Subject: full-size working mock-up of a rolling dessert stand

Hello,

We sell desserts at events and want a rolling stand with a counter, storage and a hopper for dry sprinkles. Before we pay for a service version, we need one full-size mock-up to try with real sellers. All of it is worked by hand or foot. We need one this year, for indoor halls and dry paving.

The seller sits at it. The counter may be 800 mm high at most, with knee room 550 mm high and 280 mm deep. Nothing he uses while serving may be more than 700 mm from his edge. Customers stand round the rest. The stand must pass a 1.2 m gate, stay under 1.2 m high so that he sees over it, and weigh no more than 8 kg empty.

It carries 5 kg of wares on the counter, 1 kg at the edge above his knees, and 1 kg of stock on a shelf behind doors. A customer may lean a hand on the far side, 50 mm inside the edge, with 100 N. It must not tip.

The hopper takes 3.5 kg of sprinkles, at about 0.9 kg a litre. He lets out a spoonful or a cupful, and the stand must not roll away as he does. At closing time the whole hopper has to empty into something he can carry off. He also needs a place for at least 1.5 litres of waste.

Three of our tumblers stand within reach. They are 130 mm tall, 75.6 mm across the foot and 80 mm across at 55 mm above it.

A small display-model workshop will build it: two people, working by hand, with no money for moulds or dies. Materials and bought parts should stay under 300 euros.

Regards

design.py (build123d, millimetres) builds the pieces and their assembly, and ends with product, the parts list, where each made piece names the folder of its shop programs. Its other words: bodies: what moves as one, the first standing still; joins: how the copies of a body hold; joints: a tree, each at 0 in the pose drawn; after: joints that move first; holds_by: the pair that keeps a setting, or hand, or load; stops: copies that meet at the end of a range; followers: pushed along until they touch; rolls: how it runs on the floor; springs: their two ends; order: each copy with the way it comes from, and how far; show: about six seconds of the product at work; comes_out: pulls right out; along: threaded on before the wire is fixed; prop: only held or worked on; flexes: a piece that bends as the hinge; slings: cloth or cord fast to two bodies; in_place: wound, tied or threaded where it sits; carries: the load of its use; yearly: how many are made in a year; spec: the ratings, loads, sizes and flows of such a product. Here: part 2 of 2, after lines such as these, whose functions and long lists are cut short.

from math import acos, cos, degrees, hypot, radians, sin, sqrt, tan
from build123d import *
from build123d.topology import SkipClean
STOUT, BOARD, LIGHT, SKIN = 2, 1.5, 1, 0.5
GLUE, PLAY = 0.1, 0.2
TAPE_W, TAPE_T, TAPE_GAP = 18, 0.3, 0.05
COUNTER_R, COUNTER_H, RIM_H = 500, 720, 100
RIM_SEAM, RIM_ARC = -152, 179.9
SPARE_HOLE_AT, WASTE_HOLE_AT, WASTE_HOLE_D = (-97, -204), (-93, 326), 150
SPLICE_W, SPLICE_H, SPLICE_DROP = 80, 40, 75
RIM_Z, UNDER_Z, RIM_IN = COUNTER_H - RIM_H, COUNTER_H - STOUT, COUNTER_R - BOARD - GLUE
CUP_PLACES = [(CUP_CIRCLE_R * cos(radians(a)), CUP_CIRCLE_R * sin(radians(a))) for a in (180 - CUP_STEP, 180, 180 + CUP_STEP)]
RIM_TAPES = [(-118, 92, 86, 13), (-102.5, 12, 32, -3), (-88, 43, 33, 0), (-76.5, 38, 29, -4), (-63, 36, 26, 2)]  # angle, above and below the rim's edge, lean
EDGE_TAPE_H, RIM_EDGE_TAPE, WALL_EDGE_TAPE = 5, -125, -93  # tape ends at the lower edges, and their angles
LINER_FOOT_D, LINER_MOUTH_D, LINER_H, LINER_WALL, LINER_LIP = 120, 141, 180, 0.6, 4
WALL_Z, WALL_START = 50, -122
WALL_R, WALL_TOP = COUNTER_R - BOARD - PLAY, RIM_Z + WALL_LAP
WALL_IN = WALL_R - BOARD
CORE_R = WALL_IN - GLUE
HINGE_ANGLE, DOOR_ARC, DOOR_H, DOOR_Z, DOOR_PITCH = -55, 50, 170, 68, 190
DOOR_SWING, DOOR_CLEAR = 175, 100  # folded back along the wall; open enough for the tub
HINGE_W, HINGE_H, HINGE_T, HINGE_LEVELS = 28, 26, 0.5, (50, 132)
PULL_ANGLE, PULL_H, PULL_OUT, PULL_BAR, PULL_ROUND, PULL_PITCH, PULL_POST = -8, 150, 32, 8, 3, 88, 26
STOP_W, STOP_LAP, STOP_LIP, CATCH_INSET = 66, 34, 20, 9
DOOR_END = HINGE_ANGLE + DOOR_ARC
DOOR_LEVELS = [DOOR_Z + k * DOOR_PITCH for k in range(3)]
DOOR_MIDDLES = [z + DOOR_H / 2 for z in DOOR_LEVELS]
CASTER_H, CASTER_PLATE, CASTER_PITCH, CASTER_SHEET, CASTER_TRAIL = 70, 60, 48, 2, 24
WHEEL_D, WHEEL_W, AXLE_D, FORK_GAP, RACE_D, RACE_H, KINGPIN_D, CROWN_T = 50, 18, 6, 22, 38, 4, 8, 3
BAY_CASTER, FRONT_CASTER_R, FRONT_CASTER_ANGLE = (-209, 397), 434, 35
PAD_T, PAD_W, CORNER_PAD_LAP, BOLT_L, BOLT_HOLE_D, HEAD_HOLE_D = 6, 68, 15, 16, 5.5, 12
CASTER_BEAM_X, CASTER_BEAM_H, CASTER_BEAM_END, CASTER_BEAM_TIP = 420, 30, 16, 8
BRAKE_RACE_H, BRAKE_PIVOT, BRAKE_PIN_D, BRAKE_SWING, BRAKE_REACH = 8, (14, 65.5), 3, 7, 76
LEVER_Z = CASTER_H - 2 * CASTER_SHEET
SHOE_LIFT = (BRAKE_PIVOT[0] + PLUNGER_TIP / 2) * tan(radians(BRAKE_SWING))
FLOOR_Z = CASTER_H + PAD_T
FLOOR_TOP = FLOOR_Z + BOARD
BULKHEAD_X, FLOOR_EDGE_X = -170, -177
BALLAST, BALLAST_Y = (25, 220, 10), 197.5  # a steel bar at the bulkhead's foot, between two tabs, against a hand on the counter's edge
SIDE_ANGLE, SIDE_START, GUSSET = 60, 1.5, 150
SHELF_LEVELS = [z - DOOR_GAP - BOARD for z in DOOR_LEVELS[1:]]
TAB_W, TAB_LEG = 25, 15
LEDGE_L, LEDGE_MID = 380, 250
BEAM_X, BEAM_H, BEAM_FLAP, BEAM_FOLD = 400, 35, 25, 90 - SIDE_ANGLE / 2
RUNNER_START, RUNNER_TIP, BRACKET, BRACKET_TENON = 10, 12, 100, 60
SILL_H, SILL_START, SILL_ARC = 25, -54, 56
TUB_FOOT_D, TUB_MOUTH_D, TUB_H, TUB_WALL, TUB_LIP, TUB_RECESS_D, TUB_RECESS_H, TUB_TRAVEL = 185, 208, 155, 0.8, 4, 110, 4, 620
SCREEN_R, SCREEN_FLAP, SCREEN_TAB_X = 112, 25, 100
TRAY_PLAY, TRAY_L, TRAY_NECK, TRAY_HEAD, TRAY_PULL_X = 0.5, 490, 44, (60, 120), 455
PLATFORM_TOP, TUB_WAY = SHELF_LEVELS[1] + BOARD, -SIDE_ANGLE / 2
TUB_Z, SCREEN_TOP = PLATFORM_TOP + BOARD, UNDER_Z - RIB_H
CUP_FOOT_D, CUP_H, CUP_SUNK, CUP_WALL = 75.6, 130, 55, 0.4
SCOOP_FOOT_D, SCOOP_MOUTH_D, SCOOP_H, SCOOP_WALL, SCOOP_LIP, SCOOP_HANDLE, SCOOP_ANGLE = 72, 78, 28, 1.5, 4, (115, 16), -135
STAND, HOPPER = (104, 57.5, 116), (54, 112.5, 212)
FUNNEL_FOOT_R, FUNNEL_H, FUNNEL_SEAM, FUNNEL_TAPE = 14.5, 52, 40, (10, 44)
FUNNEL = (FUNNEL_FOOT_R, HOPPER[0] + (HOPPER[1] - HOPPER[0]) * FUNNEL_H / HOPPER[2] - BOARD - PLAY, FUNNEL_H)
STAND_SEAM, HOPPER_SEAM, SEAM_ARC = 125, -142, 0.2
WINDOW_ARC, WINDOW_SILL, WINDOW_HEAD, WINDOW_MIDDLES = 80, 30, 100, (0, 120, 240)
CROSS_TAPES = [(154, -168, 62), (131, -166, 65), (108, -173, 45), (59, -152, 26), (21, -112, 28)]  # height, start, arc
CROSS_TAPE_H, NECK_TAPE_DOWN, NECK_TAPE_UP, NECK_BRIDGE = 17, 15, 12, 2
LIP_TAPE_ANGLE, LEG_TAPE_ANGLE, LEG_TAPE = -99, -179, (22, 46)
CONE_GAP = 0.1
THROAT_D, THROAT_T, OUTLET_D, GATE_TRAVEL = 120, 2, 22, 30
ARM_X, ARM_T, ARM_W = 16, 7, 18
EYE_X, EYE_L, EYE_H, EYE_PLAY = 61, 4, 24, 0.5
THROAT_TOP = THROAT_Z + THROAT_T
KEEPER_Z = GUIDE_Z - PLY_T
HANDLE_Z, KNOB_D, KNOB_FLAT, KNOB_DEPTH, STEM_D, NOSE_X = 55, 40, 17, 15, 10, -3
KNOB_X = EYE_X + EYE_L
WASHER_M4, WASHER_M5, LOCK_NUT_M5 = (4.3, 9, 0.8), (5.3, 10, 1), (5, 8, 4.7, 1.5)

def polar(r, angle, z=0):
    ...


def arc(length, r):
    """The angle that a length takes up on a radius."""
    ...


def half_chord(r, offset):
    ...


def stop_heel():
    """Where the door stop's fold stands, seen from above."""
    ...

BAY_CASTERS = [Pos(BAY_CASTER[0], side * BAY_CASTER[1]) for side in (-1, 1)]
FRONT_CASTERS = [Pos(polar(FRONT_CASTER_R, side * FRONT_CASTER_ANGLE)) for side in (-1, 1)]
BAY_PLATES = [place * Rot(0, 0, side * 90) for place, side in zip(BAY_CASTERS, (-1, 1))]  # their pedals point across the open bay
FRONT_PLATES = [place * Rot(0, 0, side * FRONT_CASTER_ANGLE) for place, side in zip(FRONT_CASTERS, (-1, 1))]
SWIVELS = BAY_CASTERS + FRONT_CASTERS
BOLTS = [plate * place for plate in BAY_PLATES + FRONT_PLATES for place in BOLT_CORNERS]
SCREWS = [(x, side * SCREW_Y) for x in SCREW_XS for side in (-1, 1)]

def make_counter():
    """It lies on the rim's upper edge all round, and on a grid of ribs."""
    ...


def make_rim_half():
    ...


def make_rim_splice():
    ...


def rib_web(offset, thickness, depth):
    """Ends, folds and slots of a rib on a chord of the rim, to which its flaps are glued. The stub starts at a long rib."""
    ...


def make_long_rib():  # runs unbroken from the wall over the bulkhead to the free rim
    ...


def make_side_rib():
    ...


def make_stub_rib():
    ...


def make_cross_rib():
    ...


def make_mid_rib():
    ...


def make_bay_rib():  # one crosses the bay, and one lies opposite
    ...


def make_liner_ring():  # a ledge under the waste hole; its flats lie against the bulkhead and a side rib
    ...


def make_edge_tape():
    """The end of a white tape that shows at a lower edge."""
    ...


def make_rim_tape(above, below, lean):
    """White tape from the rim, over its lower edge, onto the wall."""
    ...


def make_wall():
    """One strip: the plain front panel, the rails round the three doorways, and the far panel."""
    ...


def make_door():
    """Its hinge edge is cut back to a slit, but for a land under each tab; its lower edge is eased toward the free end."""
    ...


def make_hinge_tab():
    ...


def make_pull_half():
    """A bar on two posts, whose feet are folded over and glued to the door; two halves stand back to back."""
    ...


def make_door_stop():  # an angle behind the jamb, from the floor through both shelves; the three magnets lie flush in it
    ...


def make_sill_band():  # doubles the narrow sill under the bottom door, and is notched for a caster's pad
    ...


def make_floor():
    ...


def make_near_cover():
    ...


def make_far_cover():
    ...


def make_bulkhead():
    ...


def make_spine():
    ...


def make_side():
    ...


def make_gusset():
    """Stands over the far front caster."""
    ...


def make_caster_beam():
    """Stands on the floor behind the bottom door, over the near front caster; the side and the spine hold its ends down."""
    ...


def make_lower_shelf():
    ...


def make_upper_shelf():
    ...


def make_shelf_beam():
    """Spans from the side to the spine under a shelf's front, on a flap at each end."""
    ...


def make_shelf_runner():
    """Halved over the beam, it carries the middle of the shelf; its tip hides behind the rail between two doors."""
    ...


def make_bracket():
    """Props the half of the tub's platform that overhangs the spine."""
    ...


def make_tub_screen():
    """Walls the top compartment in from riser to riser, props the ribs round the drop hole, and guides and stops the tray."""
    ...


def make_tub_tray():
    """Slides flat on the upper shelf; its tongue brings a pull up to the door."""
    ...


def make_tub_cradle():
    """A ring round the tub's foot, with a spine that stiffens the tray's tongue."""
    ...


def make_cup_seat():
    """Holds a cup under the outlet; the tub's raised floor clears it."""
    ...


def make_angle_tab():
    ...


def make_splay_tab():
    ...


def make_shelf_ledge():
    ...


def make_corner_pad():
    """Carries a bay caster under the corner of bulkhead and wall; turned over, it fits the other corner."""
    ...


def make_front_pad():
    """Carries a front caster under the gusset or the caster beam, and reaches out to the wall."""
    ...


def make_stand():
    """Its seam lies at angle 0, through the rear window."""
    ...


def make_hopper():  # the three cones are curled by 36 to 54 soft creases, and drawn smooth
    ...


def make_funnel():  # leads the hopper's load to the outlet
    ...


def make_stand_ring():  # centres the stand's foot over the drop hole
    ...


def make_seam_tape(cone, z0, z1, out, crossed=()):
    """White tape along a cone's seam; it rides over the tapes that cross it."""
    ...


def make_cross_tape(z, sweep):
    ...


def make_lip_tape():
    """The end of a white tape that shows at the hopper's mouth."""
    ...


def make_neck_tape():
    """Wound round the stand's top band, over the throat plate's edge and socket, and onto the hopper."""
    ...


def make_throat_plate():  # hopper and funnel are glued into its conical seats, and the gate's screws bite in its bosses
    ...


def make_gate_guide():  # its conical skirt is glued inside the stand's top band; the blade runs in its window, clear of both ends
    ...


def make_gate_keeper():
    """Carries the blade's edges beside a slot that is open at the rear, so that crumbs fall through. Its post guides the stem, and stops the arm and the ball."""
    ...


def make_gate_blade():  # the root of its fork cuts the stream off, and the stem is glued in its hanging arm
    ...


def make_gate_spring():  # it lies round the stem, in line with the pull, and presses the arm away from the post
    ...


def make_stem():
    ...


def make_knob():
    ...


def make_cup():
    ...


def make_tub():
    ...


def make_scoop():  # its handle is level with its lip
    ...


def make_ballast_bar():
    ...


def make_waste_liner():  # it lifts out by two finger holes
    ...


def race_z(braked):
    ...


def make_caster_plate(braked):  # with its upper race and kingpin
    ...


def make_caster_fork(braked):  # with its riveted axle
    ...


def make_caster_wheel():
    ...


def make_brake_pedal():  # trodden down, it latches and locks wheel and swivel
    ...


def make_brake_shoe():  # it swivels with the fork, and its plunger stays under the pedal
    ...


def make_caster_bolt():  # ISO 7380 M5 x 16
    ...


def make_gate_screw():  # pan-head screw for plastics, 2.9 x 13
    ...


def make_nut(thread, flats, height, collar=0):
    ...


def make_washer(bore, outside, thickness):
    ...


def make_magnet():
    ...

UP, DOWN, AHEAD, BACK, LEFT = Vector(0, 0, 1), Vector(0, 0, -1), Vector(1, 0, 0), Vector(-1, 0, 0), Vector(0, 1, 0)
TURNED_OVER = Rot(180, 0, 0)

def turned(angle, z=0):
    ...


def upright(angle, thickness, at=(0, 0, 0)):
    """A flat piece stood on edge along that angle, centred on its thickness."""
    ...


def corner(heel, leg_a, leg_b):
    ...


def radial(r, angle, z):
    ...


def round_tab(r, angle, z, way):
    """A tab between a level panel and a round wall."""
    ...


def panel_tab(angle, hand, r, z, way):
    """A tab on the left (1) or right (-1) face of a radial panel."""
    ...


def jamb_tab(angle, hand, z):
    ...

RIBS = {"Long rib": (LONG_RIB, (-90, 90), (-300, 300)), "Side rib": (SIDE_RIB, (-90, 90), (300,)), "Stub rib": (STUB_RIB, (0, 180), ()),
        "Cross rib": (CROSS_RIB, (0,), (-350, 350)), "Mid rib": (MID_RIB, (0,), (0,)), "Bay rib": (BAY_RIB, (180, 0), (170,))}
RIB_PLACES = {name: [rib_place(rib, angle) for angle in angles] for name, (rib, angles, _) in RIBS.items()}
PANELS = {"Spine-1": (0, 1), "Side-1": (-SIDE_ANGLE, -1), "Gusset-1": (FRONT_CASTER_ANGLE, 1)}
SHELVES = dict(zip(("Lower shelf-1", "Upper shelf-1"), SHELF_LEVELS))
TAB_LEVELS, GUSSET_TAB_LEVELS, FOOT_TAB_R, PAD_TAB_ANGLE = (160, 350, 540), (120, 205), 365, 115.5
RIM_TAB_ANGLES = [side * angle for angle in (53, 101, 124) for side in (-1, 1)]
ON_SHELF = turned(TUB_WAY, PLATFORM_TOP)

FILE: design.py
TABS = {
    "foot": [(corner((BULKHEAD_X, y, FLOOR_TOP), AHEAD, UP), "Floor-1", "Bulkhead-1") for y in (-330, -65, 65, 330)]
    + [(panel_tab(*PANELS[name], r, FLOOR_TOP, UP), "Floor-1", name) for name, r in [("Spine-1", 50), *((name, FOOT_TAB_R) for name in PANELS)]],
    "spine": [(panel_tab(0, 1, BULKHEAD_X, z, AHEAD), "Spine-1", "Bulkhead-1") for z in TAB_LEVELS[:2]],
    "bracket": [(panel_tab(90, -1, BOARD / 2, SHELF_LEVELS[1] - down, LEFT), "Spine-1", "Bracket-1") for down in (TAB_W, BRACKET - TAB_W)],
    "screen": [(ON_SHELF * corner(Vector(x, 0) + way * (SCREEN_R + LIGHT), way, UP), "Upper shelf-1", "Tub screen-1")
               for x, way in ((SCREEN_TAB_X, LEFT), (SCREEN_TAB_X, -LEFT), (0, BACK))],
    "floor": [(round_tab(CORE_R, 15 * k, FLOOR_TOP, UP), "Floor-1", "Wall-1") for k in (*range(-7, -4), *range(1, 8))]
    + [(round_tab(CORE_R, side * PAD_TAB_ANGLE, FLOOR_Z, UP), f"Corner pad-{k}", "Wall-1") for k, side in ((1, -1), (2, 1))],
    "jamb": [(jamb_tab(*PANELS[name], z), name, "Wall-1") for name in PANELS for z in (GUSSET_TAB_LEVELS if name == "Gusset-1" else TAB_LEVELS[::2])],
    "sill": [(round_tab(CORE_R - BOARD - GLUE, angle, FLOOR_Z, DOWN), "Floor-1", "Sill band-1") for angle in (-47, -25, -12)],
    "rail": [(round_tab(CORE_R, angle, z, DOWN), name, "Wall-1") for name, z in SHELVES.items() for angle in (-40, -20)],
    "rim": [(round_tab(RIM_IN, angle, UNDER_Z, DOWN), "Counter-1", f"Rim half-{1 + int((angle - RIM_SEAM) % 360 > 180)}") for angle in RIM_TAB_ANGLES],
    "rib": [(place * corner((x, 0, rib[1]), UP, -LEFT), "Counter-1", f"{name}-{k}")
            for name, (rib, _, spots) in RIBS.items() for k, place in enumerate(RIB_PLACES[name], 1) for x in spots],
}
ALL_TABS = [(step, *tab) for step, tabs in TABS.items() for tab in tabs]
SPLAY_TABS = [corner((BULKHEAD_X, side * half_chord(CORE_R, BULKHEAD_X), z), LEFT * -side, AHEAD) for side in (-1, 1) for z in TAB_LEVELS]
LEDGES = [(panel_tab(PANELS[name][0], -PANELS[name][1], LEDGE_MID, z, DOWN), name, shelf) for shelf, z in SHELVES.items() for name in ("Spine-1", "Side-1")]
CATCH_ANGLE = DOOR_END - arc(CATCH_INSET, WALL_IN)
DOOR_STOP = corner(stop_heel(), polar(1, DOOR_END + 90), -polar(1, DOOR_END))
WHEEL = Pos(-CASTER_TRAIL, 0, WHEEL_D / 2) * Rot(90, 0, 0)
ON_TRAY, ON_COUNTER, NECK_Z = turned(TUB_WAY, TUB_Z), Pos(0, 0, COUNTER_H), COUNTER_H + THROAT_TOP
PULLS = [*[radial(WALL_R + TAPE_GAP, PULL_ANGLE, z) for z in DOOR_MIDDLES], ON_TRAY * Pos(TRAY_PULL_X, 0)]


def on_handle(x):
    return ON_COUNTER * Pos(x, 0, HANDLE_Z) * Rot(0, 90, 0)


if __name__ == "__main__":
    tab, splay, ledge, hinge = make_angle_tab(), make_splay_tab(), make_shelf_ledge(), make_hinge_tab()
    pull, wheel, bolt = make_pull_half(), make_caster_wheel(), make_caster_bolt()
    washer, lock_nut = make_washer(*WASHER_M5), make_nut(*LOCK_NUT_M5)
    assembly = Compound(children=[
        Pos(0, 0, FLOOR_Z) * make_floor(),  # Floor-1
        Pos(0, 0, FLOOR_Z - SKIN) * make_near_cover(),  # Near cover-1
        Pos(0, 0, FLOOR_Z - SKIN) * make_far_cover(),  # Far cover-1
        BAY_CASTERS[0] * Pos(0, 0, FLOOR_Z) * TURNED_OVER * make_corner_pad(),  # Corner pad-1
        BAY_CASTERS[1] * Pos(0, 0, CASTER_H) * make_corner_pad(),  # Corner pad-2
        *[place * Pos(0, 0, CASTER_H) * make_front_pad() for place in FRONT_PLATES],  # Front pad
        *[place * make_caster_plate(True) for place in BAY_PLATES],  # Brake caster plate
        *[place * make_caster_fork(True) for place in BAY_CASTERS],  # Brake caster fork
        *[place * WHEEL * wheel for place in BAY_CASTERS],  # Brake caster wheel
        *[place * make_brake_pedal() for place in BAY_PLATES],  # Brake pedal
        *[place * make_brake_shoe() for place in BAY_CASTERS],  # Brake shoe
        *[place * make_caster_plate(False) for place in FRONT_PLATES],  # Caster plate
        *[place * make_caster_fork(False) for place in FRONT_CASTERS],  # Caster fork
        *[place * WHEEL * wheel for place in FRONT_CASTERS],  # Caster wheel
        *[place * Pos(0, 0, FLOOR_Z + WASHER_M5[2]) * bolt for place in BOLTS],  # Caster bolt
        *[place * Pos(0, 0, FLOOR_Z) * washer for place in BOLTS],  # Caster washer
        *[place * Pos(0, 0, CASTER_H - CASTER_SHEET) * TURNED_OVER * lock_nut for place in BOLTS],  # Caster nut
        radial(CASTER_BEAM_X - PAD_T / 2, TUB_WAY, FLOOR_TOP) * make_caster_beam(),  # Caster beam-1
        upright(90, BOARD, (BULKHEAD_X - BOARD / 2, 0, 0)) * make_bulkhead(),  # Bulkhead-1
        Pos(BULKHEAD_X + BALLAST[0] / 2, BALLAST_Y, FLOOR_TOP) * make_ballast_bar(),  # Ballast bar-1
        upright(0, BOARD) * make_spine(),  # Spine-1
        upright(-SIDE_ANGLE, BOARD) * make_side(),  # Side-1
        upright(FRONT_CASTER_ANGLE, BOARD) * make_gusset(),  # Gusset-1
        *[place * ledge for place, *_ in LEDGES],  # Shelf ledge
        *[radial(BEAM_X, TUB_WAY, z) * make_shelf_beam() for z in SHELF_LEVELS],  # Shelf beam
        *[upright(TUB_WAY, BOARD, (0, 0, z)) * make_shelf_runner() for z in SHELF_LEVELS],  # Shelf runner
        upright(90, BOARD, (0, 0, SHELF_LEVELS[1])) * make_bracket(),  # Bracket-1
        Pos(0, 0, SHELF_LEVELS[0]) * make_lower_shelf(),  # Lower shelf-1
        Pos(0, 0, SHELF_LEVELS[1]) * make_upper_shelf(),  # Upper shelf-1
        ON_SHELF * make_tub_screen(),  # Tub screen-1
        ON_SHELF * make_tub_tray(),  # Tub tray-1
        ON_TRAY * make_tub_cradle(),  # Tub cradle-1
        ON_TRAY * make_cup_seat(),  # Cup seat-1
        turned(SILL_START, FLOOR_Z) * make_sill_band(),  # Sill band-1
        *[place * tab for _, place, *_ in ALL_TABS],  # Angle tab
        *[place * splay for place in SPLAY_TABS],  # Splay tab
        Location() * make_wall(),  # Wall-1
        DOOR_STOP * make_door_stop(),  # Door stop-1
        *[DOOR_STOP * Pos(STOP_LAP - CATCH_INSET, -z, -TAPE_GAP) * make_magnet() for z in DOOR_MIDDLES],  # Magnet
        *[turned(HINGE_ANGLE, z) * make_door() for z in DOOR_LEVELS],  # Door
        *[radial(WALL_IN - WASHER_M4[2] - TAPE_GAP, CATCH_ANGLE, z) * make_washer(*WASHER_M4) for z in DOOR_MIDDLES],  # Striker
        *[place * Rot(0, 0, half) * pull for place in PULLS for half in (0, 180)],  # Pull half
        *[turned(HINGE_ANGLE, z + level) * hinge for z in DOOR_LEVELS for level in HINGE_LEVELS],  # Hinge tab
        Pos(0, 0, UNDER_Z) * make_counter(),  # Counter-1
        *[turned(RIM_SEAM + angle, RIM_Z) * make_rim_half() for angle in (90, 270)],  # Rim half
        *[turned(RIM_SEAM + angle, UNDER_Z - SPLICE_DROP) * make_rim_splice() for angle in (0, 180)],  # Rim splice
        *[place * make_long_rib() for place in RIB_PLACES["Long rib"]],  # Long rib
        *[place * make_side_rib() for place in RIB_PLACES["Side rib"]],  # Side rib
        *[place * make_stub_rib() for place in RIB_PLACES["Stub rib"]],  # Stub rib
        *[place * make_cross_rib() for place in RIB_PLACES["Cross rib"]],  # Cross rib
        *[place * make_mid_rib() for place in RIB_PLACES["Mid rib"]],  # Mid rib
        *[place * make_bay_rib() for place in RIB_PLACES["Bay rib"]],  # Bay rib
        Pos(*WASTE_HOLE_AT, UNDER_Z - STOUT) * make_liner_ring(),  # Liner ring-1
        Pos(*WASTE_HOLE_AT, UNDER_Z - LINER_H) * make_waste_liner(),  # Waste liner-1
        turned(RIM_TAPES[0][0], RIM_Z) * make_rim_tape(*RIM_TAPES[0][1:]),  # Rim tape A-1
        turned(RIM_TAPES[1][0], RIM_Z) * make_rim_tape(*RIM_TAPES[1][1:]),  # Rim tape B-1
        turned(RIM_TAPES[2][0], RIM_Z) * make_rim_tape(*RIM_TAPES[2][1:]),  # Rim tape C-1
        turned(RIM_TAPES[3][0], RIM_Z) * make_rim_tape(*RIM_TAPES[3][1:]),  # Rim tape D-1
        turned(RIM_TAPES[4][0], RIM_Z) * make_rim_tape(*RIM_TAPES[4][1:]),  # Rim tape E-1
        turned(RIM_EDGE_TAPE, RIM_Z) * make_edge_tape(),  # Edge tape-1
        turned(WALL_EDGE_TAPE, WALL_Z) * Pos(WALL_R - COUNTER_R, 0) * make_edge_tape(),  # Edge tape-2
        ON_COUNTER * make_stand_ring(),  # Stand ring-1
        turned(STAND_SEAM, COUNTER_H) * make_stand(),  # Stand-1
        turned(STAND_SEAM, COUNTER_H) * make_seam_tape(STAND, 0, WINDOW_SILL, STOUT + CONE_GAP),  # Stand tape-1
        turned(LEG_TAPE_ANGLE, COUNTER_H) * make_seam_tape(STAND, *LEG_TAPE, STOUT + CONE_GAP),  # Leg tape-1
        Pos(0, 0, NECK_Z) * make_throat_plate(),  # Throat plate-1
        ON_COUNTER * make_gate_guide(),  # Gate guide-1
        ON_COUNTER * make_gate_keeper(),  # Gate keeper-1
        ON_COUNTER * make_gate_blade(),  # Gate blade-1
        *[ON_COUNTER * Pos(x, y, KEEPER_Z) * TURNED_OVER * make_gate_screw() for x, y in SCREWS],  # Gate screw
        on_handle(ARM_X) * make_gate_spring(),  # Gate spring-1
        on_handle(NOSE_X) * make_stem(),  # Stem-1
        on_handle(KNOB_X) * make_knob(),  # Knob-1
        turned(HOPPER_SEAM, NECK_Z) * make_hopper(),  # Hopper-1
        turned(FUNNEL_SEAM, NECK_Z) * make_funnel(),  # Funnel-1
        turned(FUNNEL_SEAM, NECK_Z) * make_seam_tape(FUNNEL, *FUNNEL_TAPE, CONE_GAP),  # Funnel tape-1
        turned(CROSS_TAPES[0][1], NECK_Z) * make_cross_tape(*CROSS_TAPES[0][::2]),  # Cross tape A-1
        turned(CROSS_TAPES[1][1], NECK_Z) * make_cross_tape(*CROSS_TAPES[1][::2]),  # Cross tape B-1
        turned(CROSS_TAPES[2][1], NECK_Z) * make_cross_tape(*CROSS_TAPES[2][::2]),  # Cross tape C-1
        turned(CROSS_TAPES[3][1], NECK_Z) * make_cross_tape(*CROSS_TAPES[3][::2]),  # Cross tape D-1
        turned(CROSS_TAPES[4][1], NECK_Z) * make_cross_tape(*CROSS_TAPES[4][::2]),  # Cross tape E-1
        turned(HOPPER_SEAM, NECK_Z) * make_seam_tape(HOPPER, NECK_TAPE_UP + PLAY, HOPPER[2], CONE_GAP, [row[0] for row in CROSS_TAPES[:4]]),  # Hopper tape-1
        turned(LIP_TAPE_ANGLE, NECK_Z) * make_lip_tape(),  # Lip tape-1
        ON_COUNTER * make_neck_tape(),  # Neck tape-1
        Pos(0, 0, TUB_Z) * make_tub(),  # Tub-1
        *[Pos(x, y, COUNTER_H - CUP_SUNK) * make_cup() for x, y in CUP_PLACES],  # Cup
        Pos(*SPARE_HOLE_AT, COUNTER_H - SCOOP_H) * Rot(0, 0, SCOOP_ANGLE) * make_scoop(),  # Scoop-1
    ])


# ---- Product

KRAFT, GREEN, WHITE = "#c8b091 card", "#25d94a plastic", "#f3f3ec plastic"
CARD_PIECES = ["Counter", "Rim half", "Rim splice", *RIBS, "Liner ring", "Wall", "Sill band", "Door", "Pull half", "Door stop", "Floor", "Near cover", "Far cover",
               "Bulkhead", "Spine", "Side", "Gusset", "Lower shelf", "Upper shelf", "Shelf ledge", "Shelf beam", "Shelf runner", "Bracket", "Tub screen", "Tub tray",
               "Tub cradle", "Cup seat", "Angle tab", "Splay tab", "Stand", "Stand ring", "Hopper", "Funnel"]
RIM_TAPE_NAMES, CROSS_TAPE_NAMES = ([f"{kind} tape {letter}" for letter in "ABCDE"] for kind in ("Rim", "Cross"))
CASTER, BRAKE_CASTER = "swivel plate castor 50 mm, 40 kg", "swivel plate castor 50 mm with total-lock brake and stationary pedal, 40 kg"
CASTERS = [("near bay", "Brake caster", 1, "Corner pad"), ("far bay", "Brake caster", 2, "Corner pad"), ("near front", "Caster", 1, "Front pad"), ("far front", "Caster", 2, "Front pad")]
BRAKES = [(name, k, plate) for (name, _, k, _), plate in zip(CASTERS, BAY_PLATES)]
DOORS = list(enumerate(("bottom door", "middle door", "top door"), 1))
SHALLOW_COPIES = [f"{name}-{k}" for name in ("Long rib", "Side rib") for k in (1, 2)]
DEEP_COPIES, STUB_COPIES = ["Cross rib-1", "Mid rib-1", "Bay rib-1", "Bay rib-2"], ["Stub rib-1", "Stub rib-2"]
TRAY_PARTS = ["Tub cradle-1", "Cup seat-1", "Pull half-7", "Pull half-8"]


def made(name, material, finish, **more):
    return {name: {"folder": name.lower().replace(" ", "_"), "material": material, "finish": finish, **more}}


def copies(name, first, last):
    return [f"{name}-{k}" for k in range(first, last + 1)]


def tabs_of(step):
    return [f"Angle tab-{k}" for k, row in enumerate(ALL_TABS, 1) if row[0] == step]


def put(names, way, travel):
    return {"put": [names] if isinstance(names, str) else names, "from": list(way), "travel": travel}


def glued(name, *others):
    return [[name, other, "glue"] for other in others]


def caster_parts(kind, k):
    return [f"{kind} {part}-{k}" for part in ("plate", "fork", "wheel")] + [f"Brake pedal-{k}", f"Brake shoe-{k}"] * (kind == "Brake caster")


def halves_met(name, place):
    """The halves of the rim that a rib's flaps lie on."""
    ends = [(place * Pos(x, 0)).position for x in rib_web(*RIBS[name][0])[0]]
    return sorted({f"Rim half-{1 + int(end.dot(polar(1, RIM_SEAM + 90)) < 0)}" for end in ends if hypot(end.X, end.Y) > CORE_R})


product = {
    "name": "Dessert stand, board mock-up",
    "yearly": 1,
    "pieces": {
        **{name: entry for piece in CARD_PIECES for name, entry in made(piece, "card", KRAFT).items()},
        **made("Hinge tab", "fabric", "#b9a183 fabric", flexible=True),
        **{name: entry for piece in ("Corner pad", "Front pad", "Caster beam") for name, entry in made(piece, "plywood", "plywood").items()},
        **{name: entry for piece in ("Throat plate", "Gate guide", "Gate keeper", "Gate blade") for name, entry in made(piece, "PETG", "clear").items()},
        **made("Gate spring", "stainless steel 304", "stainless steel"),
        **made("Stem", "acrylic", GREEN),
        "Knob": {"bought": "plastic ball knob 40 mm, with plain 10 mm bore", "material": "ABS", "finish": GREEN},
        **{name: {"bought": "white cloth tape 18 mm, cut to length", "material": "fabric", "finish": WHITE}
           for name in RIM_TAPE_NAMES + CROSS_TAPE_NAMES + ["Hopper tape", "Funnel tape", "Stand tape", "Neck tape", "Edge tape", "Leg tape", "Lip tape"]},
        # A wheel is a PP hub with a rubber tread
        **{f"{kind} {part}": {"bought": unit, "material": material, "finish": finish, "grams": grams}
           for kind, unit in (("Caster", CASTER), ("Brake caster", BRAKE_CASTER))
           for part, material, finish, grams in (("plate", "steel DC01", "zinc steel", 60), ("fork", "steel DC01", "zinc steel", 50), ("wheel", "PP", "dark grey rubber", 35))},
        "Brake pedal": {"bought": BRAKE_CASTER, "material": "steel DC01", "finish": "zinc steel", "grams": 20},
        "Brake shoe": {"bought": BRAKE_CASTER, "material": "PA6", "finish": "black plastic"},
        "Caster bolt": {"bought": "ISO7380 M5x16"},
        "Caster washer": {"bought": "ISO7089 M5"},
        "Caster nut": {"bought": "ISO7040 M5"},
        "Gate screw": {"bought": "TAPPING 2.9x13"},
        "Magnet": {"bought": "MAGNET 10x2"},
        "Striker": {"bought": "ISO7089 M4"},
        "Cup": {"bought": "clear PET tumbler 650 ml", "material": "PET", "finish": "clear", "prop": True},
        "Tub": {"bought": "PP food tub 4.5 l", "material": "PP", "finish": "white plastic"},
        "Waste liner": {"bought": "PP waste pot 2 l, with lip and finger holes", "material": "PP", "finish": "black plastic"},
        "Scoop": {"bought": "PP measuring scoop 120 ml, with lip and level handle", "material": "PP", "finish": "white plastic"},
        "Ballast bar": {"bought": "steel flat bar 25 x 10 mm, cut to 220 mm", "material": "steel DC01", "finish": "zinc steel"},
    },
    "bodies": {
        "frame": ["Floor-1"],
        **{door: [f"Door-{k}", *copies("Pull half", 2 * k - 1, 2 * k), f"Striker-{k}"] for k, door in DOORS},
        "gate": ["Gate blade-1", "Stem-1", "Knob-1"],
        "tub": ["Tub tray-1", *TRAY_PARTS, "Tub-1"],
        **{f"{name} {part}": [f"{kind} {part}-{k}"] for name, kind, k, _ in CASTERS for part in ("fork", "wheel")},
        **{f"{name} {part}": [f"Brake {part}-{k}"] for name, k, _ in BRAKES for part in ("pedal", "shoe")},
    },
    "joins": [
        *glued("Floor-1", "Corner pad-1", "Corner pad-2", "Front pad-1", "Front pad-2", "Caster beam-1", "Bulkhead-1", "Sill band-1", "Door stop-1", *PANELS),
        *glued("Floor-1", "Near cover-1", "Far cover-1"),
        *glued("Ballast bar-1", "Floor-1", "Bulkhead-1"),
        *[join for k, (_, _, *pair) in enumerate(ALL_TABS, 1) for join in glued(f"Angle tab-{k}", *pair)],
        *[join for name in copies("Splay tab", 1, 6) for join in glued(name, "Bulkhead-1", "Wall-1")],
        *[join for k, (_, *pair) in enumerate(LEDGES, 1) for join in glued(f"Shelf ledge-{k}", *pair)],
        *[join for k, shelf in enumerate(SHELVES, 1) for join in glued(f"Shelf beam-{k}", "Spine-1", "Side-1", f"Shelf runner-{k}", shelf) + glued(shelf, f"Shelf runner-{k}", "Door stop-1")],
        *glued("Upper shelf-1", "Spine-1", "Side-1", "Bracket-1"),
        *glued("Tub screen-1", "Upper shelf-1", "Spine-1", "Side-1"),
        *glued("Tub tray-1", *TRAY_PARTS),
        *glued("Pull half-7", "Pull half-8"),
        *glued("Wall-1", "Sill band-1", "Rim half-1", "Rim half-2", "Corner pad-1", "Corner pad-2", "Front pad-2", "Door stop-1", "Edge tape-2"),
        *glued("Sill band-1", "Front pad-1"),
        *glued("Door stop-1", *copies("Magnet", 1, 3)),
        *[join for k, _ in DOORS for join in glued(f"Door-{k}", *copies("Pull half", 2 * k - 1, 2 * k), f"Striker-{k}") + glued(*copies("Pull half", 2 * k - 1, 2 * k))],
        *[join for k, _ in DOORS for name in copies("Hinge tab", 2 * k - 1, 2 * k) for join in glued(name, "Wall-1", f"Door-{k}")],
        *[join for name in copies("Rim splice", 1, 2) for join in glued(name, "Rim half-1", "Rim half-2")],
        *glued("Counter-1", "Rim half-1", "Rim half-2", "Bulkhead-1", "Spine-1", "Side-1", "Liner ring-1", "Stand ring-1", "Stand-1"),
        *[join for name, places in RIB_PLACES.items() for k, place in enumerate(places, 1) for join in glued(f"{name}-{k}", "Counter-1", *halves_met(name, place))],
        *[join for name in SHALLOW_COPIES for join in glued(name, *DEEP_COPIES, "Bulkhead-1", f"Stub rib-{name[-1]}")],
        *glued("Spine-1", "Bay rib-2"),
        *[join for name in RIM_TAPE_NAMES for join in glued(f"{name}-1", "Rim half-1", "Wall-1")],
        *glued("Rim half-1", "Edge tape-1"),
        *glued("Stand-1", "Stand ring-1", "Gate guide-1", "Stand tape-1", "Leg tape-1", "Neck tape-1"),
        *glued("Throat plate-1", "Gate guide-1", "Hopper-1", "Funnel-1"),
        *glued("Funnel-1", "Funnel tape-1"),
        *glued("Hopper-1", "Funnel-1", "Neck tape-1", "Hopper tape-1", "Lip tape-1", *[f"{name}-1" for name in CROSS_TAPE_NAMES]),
        *glued("Stem-1", "Gate blade-1", "Knob-1"),
        *[[name, "Counter-1", "rests"] for name in copies("Cup", 1, 3)],
        ["Waste liner-1", "Liner ring-1", "rests"],
        ["Scoop-1", "Counter-1", "rests"],
        ["Tub-1", "Tub tray-1", "rests"],
    ],
    "joints": [
        # Both cloth tabs of a door bend alike; the upper one is named here, and the lower one stands under slings
        *[{"name": door, "type": "hinge", "on": "frame", "moves": door, "at": list(polar(WALL_R + HINGE_T / 2, HINGE_ANGLE, DOOR_MIDDLES[k - 1])), "axis": [0, 0, -1],
           "range": [0, DOOR_SWING], "flexes": f"Hinge tab-{2 * k}", "holds_by": [f"Magnet-{k}", f"Striker-{k}"]} for k, door in DOORS],
        {"name": "gate", "type": "slide", "on": "frame", "moves": "gate", "at": [0, 0, COUNTER_H + HANDLE_Z], "axis": [1, 0, 0], "range": [0, GATE_TRAVEL], "holds_by": "hand"},
        {"name": "tub", "type": "slide", "on": "frame", "moves": "tub", "at": [0, 0, PLATFORM_TOP], "axis": list(polar(1, TUB_WAY)), "range": [0, TUB_TRAVEL], "comes_out": True,
         "after": {"top door": DOOR_CLEAR}},
        *[{"name": f"{name} swivel", "type": "hinge", "on": "frame", "moves": f"{name} fork", "at": list(place.position + UP * race_z(kind == "Brake caster")), "axis": [0, 0, 1]}
          for (name, kind, *_), place in zip(CASTERS, SWIVELS)],
        *[{"name": f"{name} wheel", "type": "hinge", "on": f"{name} fork", "moves": f"{name} wheel", "at": list((place * WHEEL).position), "axis": [0, 1, 0]}
          for (name, *_), place in zip(CASTERS, SWIVELS)],
        *[{"name": f"{name} brake", "type": "hinge", "on": "frame", "moves": f"{name} pedal", "at": list((plate * Pos(BRAKE_PIVOT[0], 0, BRAKE_PIVOT[1])).position),
           "axis": list(-plate.y_axis.direction), "range": [0, BRAKE_SWING], "holds_by": [f"Brake pedal-{k}", f"Brake caster plate-{k}"]} for name, k, plate in BRAKES],
        *[{"name": f"{name} shoe", "type": "slide", "on": f"{name} fork", "moves": f"{name} shoe", "at": list(plate.position + UP * LEVER_Z), "axis": [0, 0, -1],
           "range": [0, SHOE_LIFT]} for name, _, plate in BRAKES],
    ],
    "stops": [
        *[{"joint": door, "at": 0, "between": [f"Door-{k}", "Door stop-1"]} for k, door in DOORS],
        {"joint": "gate", "at": 0, "between": ["Knob-1", "Gate keeper-1"]},
        {"joint": "gate", "at": GATE_TRAVEL, "between": ["Gate blade-1", "Gate keeper-1"]},
        {"joint": "tub", "at": 0, "between": ["Tub tray-1", "Tub screen-1"]},
        *[{"joint": f"{name} brake", "at": at, "between": [f"Brake pedal-{k}", f"Brake caster plate-{k}"]} for name, k, _ in BRAKES for at in (0, BRAKE_SWING)],
        *[{"joint": f"{name} shoe", "at": SHOE_LIFT, "between": [f"Brake shoe-{k}", f"Brake caster wheel-{k}"]} for name, k, _ in BRAKES],
    ],
    "followers": [{"joint": f"{name} shoe", "between": [f"Brake shoe-{k}", f"Brake pedal-{k}"], "toward": -1} for name, k, _ in BRAKES],
    "slings": [[f"Hinge tab-{2 * k - 1}", "frame", door] for k, door in DOORS],
    # There is no supply, motor, sensor or cable. The spring shuts the gate with 2 N, and takes under 6 N at full opening.
    "springs": [{"copy": "Gate spring-1", "from": ["gate", [ARM_X, 0, COUNTER_H + HANDLE_Z]], "to": ["frame", [EYE_X, 0, COUNTER_H + HANDLE_Z]]}],
    "rolls": {"along": [1, 0, 0], "wheels": [[f"{name} wheel", f"{kind} wheel-{k}"] for name, kind, k, _ in CASTERS]},
    "order": [
        {"put": ["Floor-1"]},
        put([f"{pad}-{k}" for _, _, k, pad in CASTERS], DOWN, 30),
        *[put(caster_parts(kind, k), DOWN, 30) for _, kind, k, _ in CASTERS],
        put(copies("Caster washer", 1, 16), UP, 30),
        put(copies("Caster bolt", 1, 16), UP, 30),
        put(copies("Caster nut", 1, 16), DOWN, 10),
        put(["Bulkhead-1", "Caster beam-1"], UP, 30),
        put("Spine-1", UP, 30),
        put(["Side-1", "Gusset-1"], UP, 30),
        put(tabs_of("foot"), UP, 30),
        put("Ballast bar-1", UP, 30),
        put(tabs_of("spine"), LEFT, 30),
        put(copies("Shelf ledge", 1, 2) + ["Shelf beam-1"], UP, 30),
        put("Shelf runner-1", UP, 40),
        put("Lower shelf-1", UP, 500),
        put(copies("Shelf ledge", 3, 4) + ["Shelf beam-2", "Bracket-1"], UP, 30),
        put(tabs_of("bracket"), LEFT, 30),
        put("Shelf runner-2", UP, 40),
        put("Upper shelf-1", UP, 300),
        put("Tub screen-1", UP, 300),
        put(tabs_of("screen"), UP, 30),
        put("Door stop-1", polar(1, DOOR_END), 40),
        put(copies("Magnet", 1, 3), polar(1, DOOR_END), 30),
        put("Sill band-1", DOWN, 30),
        # The wall goes on dry until its notches seat on the four lugs; its tabs follow through the open top, the hand holes and the doorways.
        put("Wall-1", DOWN, 700),
        put(tabs_of("sill") + tabs_of("rail"), DOWN, 30),
        put(tabs_of("floor"), UP, 30),
        put(tabs_of("jamb") + copies("Splay tab", 1, 6), UP, 30),
        put(["Near cover-1", "Far cover-1"], DOWN, 30),
        {"group": "counter", "steps": [
            {"put": ["Counter-1"]},
            put(SHALLOW_COPIES, DOWN, 30),
            put(DEEP_COPIES + STUB_COPIES, DOWN, 100),
            put(tabs_of("rib") + tabs_of("rim") + ["Liner ring-1"], DOWN, 100),
            put("Stand ring-1", UP, 30),
        ]},
        # The ribs find their slots in plain view; the rim then closes round them from both sides.
        put("@counter", UP, 150),
        *[step for k, turn in ((1, 90), (2, -90)) for step in (
            {"group": f"rim {k}", "steps": [{"put": [f"Rim half-{k}"]}, put(f"Rim splice-{k}", polar(1, RIM_SEAM + turn + 90), 30)]},
            put(f"@rim {k}", polar(1, RIM_SEAM + turn), 600))],
        *[put(f"{name}-1", polar(1, row[0]), 30) for name, row in zip(RIM_TAPE_NAMES, RIM_TAPES)],
        put("Edge tape-1", polar(1, RIM_EDGE_TAPE), 30),
        put("Edge tape-2", polar(1, WALL_EDGE_TAPE), 30),
        {"group": "funnel", "steps": [{"put": ["Funnel-1"]}, put("Funnel tape-1", polar(1, FUNNEL_SEAM), 30)]},
        {"group": "hopper", "steps": [
            {"put": ["Hopper-1"]},
            *[put(f"{name}-1", polar(1, start + sweep / 2), 30) for name, (_, start, sweep) in zip(CROSS_TAPE_NAMES, CROSS_TAPES)],
            put("Hopper tape-1", polar(1, HOPPER_SEAM), 30),
            put("Lip tape-1", polar(1, LIP_TAPE_ANGLE), 30),
            put("@funnel", UP, 230),
        ]},
        {"group": "gate", "steps": [
            {"put": ["Gate keeper-1"]},
            put("Gate blade-1", UP, 80),
            put("Gate spring-1", UP, 80),
            put("Stem-1", AHEAD, 90),
        ]},

        {"group": "dispenser", "steps": [
            {"put": ["Stand-1"]},
            put("Stand tape-1", polar(1, STAND_SEAM), 30),
            put("Leg tape-1", polar(1, LEG_TAPE_ANGLE), 30),
            put("Gate guide-1", DOWN, 130),
            put("Throat plate-1", UP, 20),
            put("@gate", DOWN, 130),  # it unscrews again, through the top door and the drop hole, for washing
            put(copies("Gate screw", 1, 4), DOWN, 130),
            put("Knob-1", AHEAD, 60),
            put("@hopper", UP, 40),
            {"put": ["Neck tape-1"], "in_place": "wound"},
        ]},
        put("@dispenser", UP, 40),
        {"group": "tray", "steps": [{"put": ["Tub tray-1"]}, *[put(name, UP, 40) for name in TRAY_PARTS], put("Tub-1", UP, 40)]},
        put("@tray", polar(1, TUB_WAY), TUB_TRAVEL),
        *[step for k, door in DOORS for step in (
            {"group": door, "steps": [{"put": [f"Door-{k}"]}, *[put(name, polar(1, PULL_ANGLE), 40) for name in copies("Pull half", 2 * k - 1, 2 * k)],
                                      put(f"Striker-{k}", -polar(1, CATCH_ANGLE), 30)]},
            put(f"@{door}", polar(1, TUB_WAY), 100))],
        put(copies("Hinge tab", 1, 6), polar(1, HINGE_ANGLE), 30),
        put(copies("Cup", 1, 3), UP, 80),
        put("Waste liner-1", UP, 200),
        put("Scoop-1", UP, 80),
    ],
    "show": [
        {"move": {"roll": 300}, "seconds": 1},
        {"move": {f"{name} swivel": 90 for name, *_ in CASTERS}, "seconds": 0.4},  # casters swivel only as the stand is steered
        {"move": {"near bay brake": BRAKE_SWING, "far bay brake": BRAKE_SWING}, "seconds": 0.3},
        {"move": {"gate": GATE_TRAVEL}, "seconds": 0.6},
        {"move": {"gate": 0}, "seconds": 0.4},
        {"move": {"top door": DOOR_CLEAR, "middle door": 75, "bottom door": 55}, "seconds": 1},
        {"move": {"tub": 400}, "seconds": 0.9},
        {"move": {"tub": 0}, "seconds": 0.8},
        {"move": {door: 0 for _, door in DOORS}, "seconds": 0.9},
    ],
    # Wares on the counter, a full hopper, a full tub, and stock on the lower shelf
    "carries": [{"on": [name], "newtons": load} for name, load in (("Counter-1", 50), ("Throat plate-1", 35), ("Tub tray-1", 35), ("Lower shelf-1", 10))],
    # Loads: 1 kg on the overhang's edge, and a hand that leans on the door side.
    "spec": {"size": [None, 2 * COUNTER_R, NECK_Z + HOPPER[2]], "grams": 7400,
             "loads": [{"on": "Counter-1", "newtons": load, "way": [0, 0, -1], "at": [x, 0, COUNTER_H]} for load, x in ((10, 30 - COUNTER_R), (100, COUNTER_R - 50))]},
}
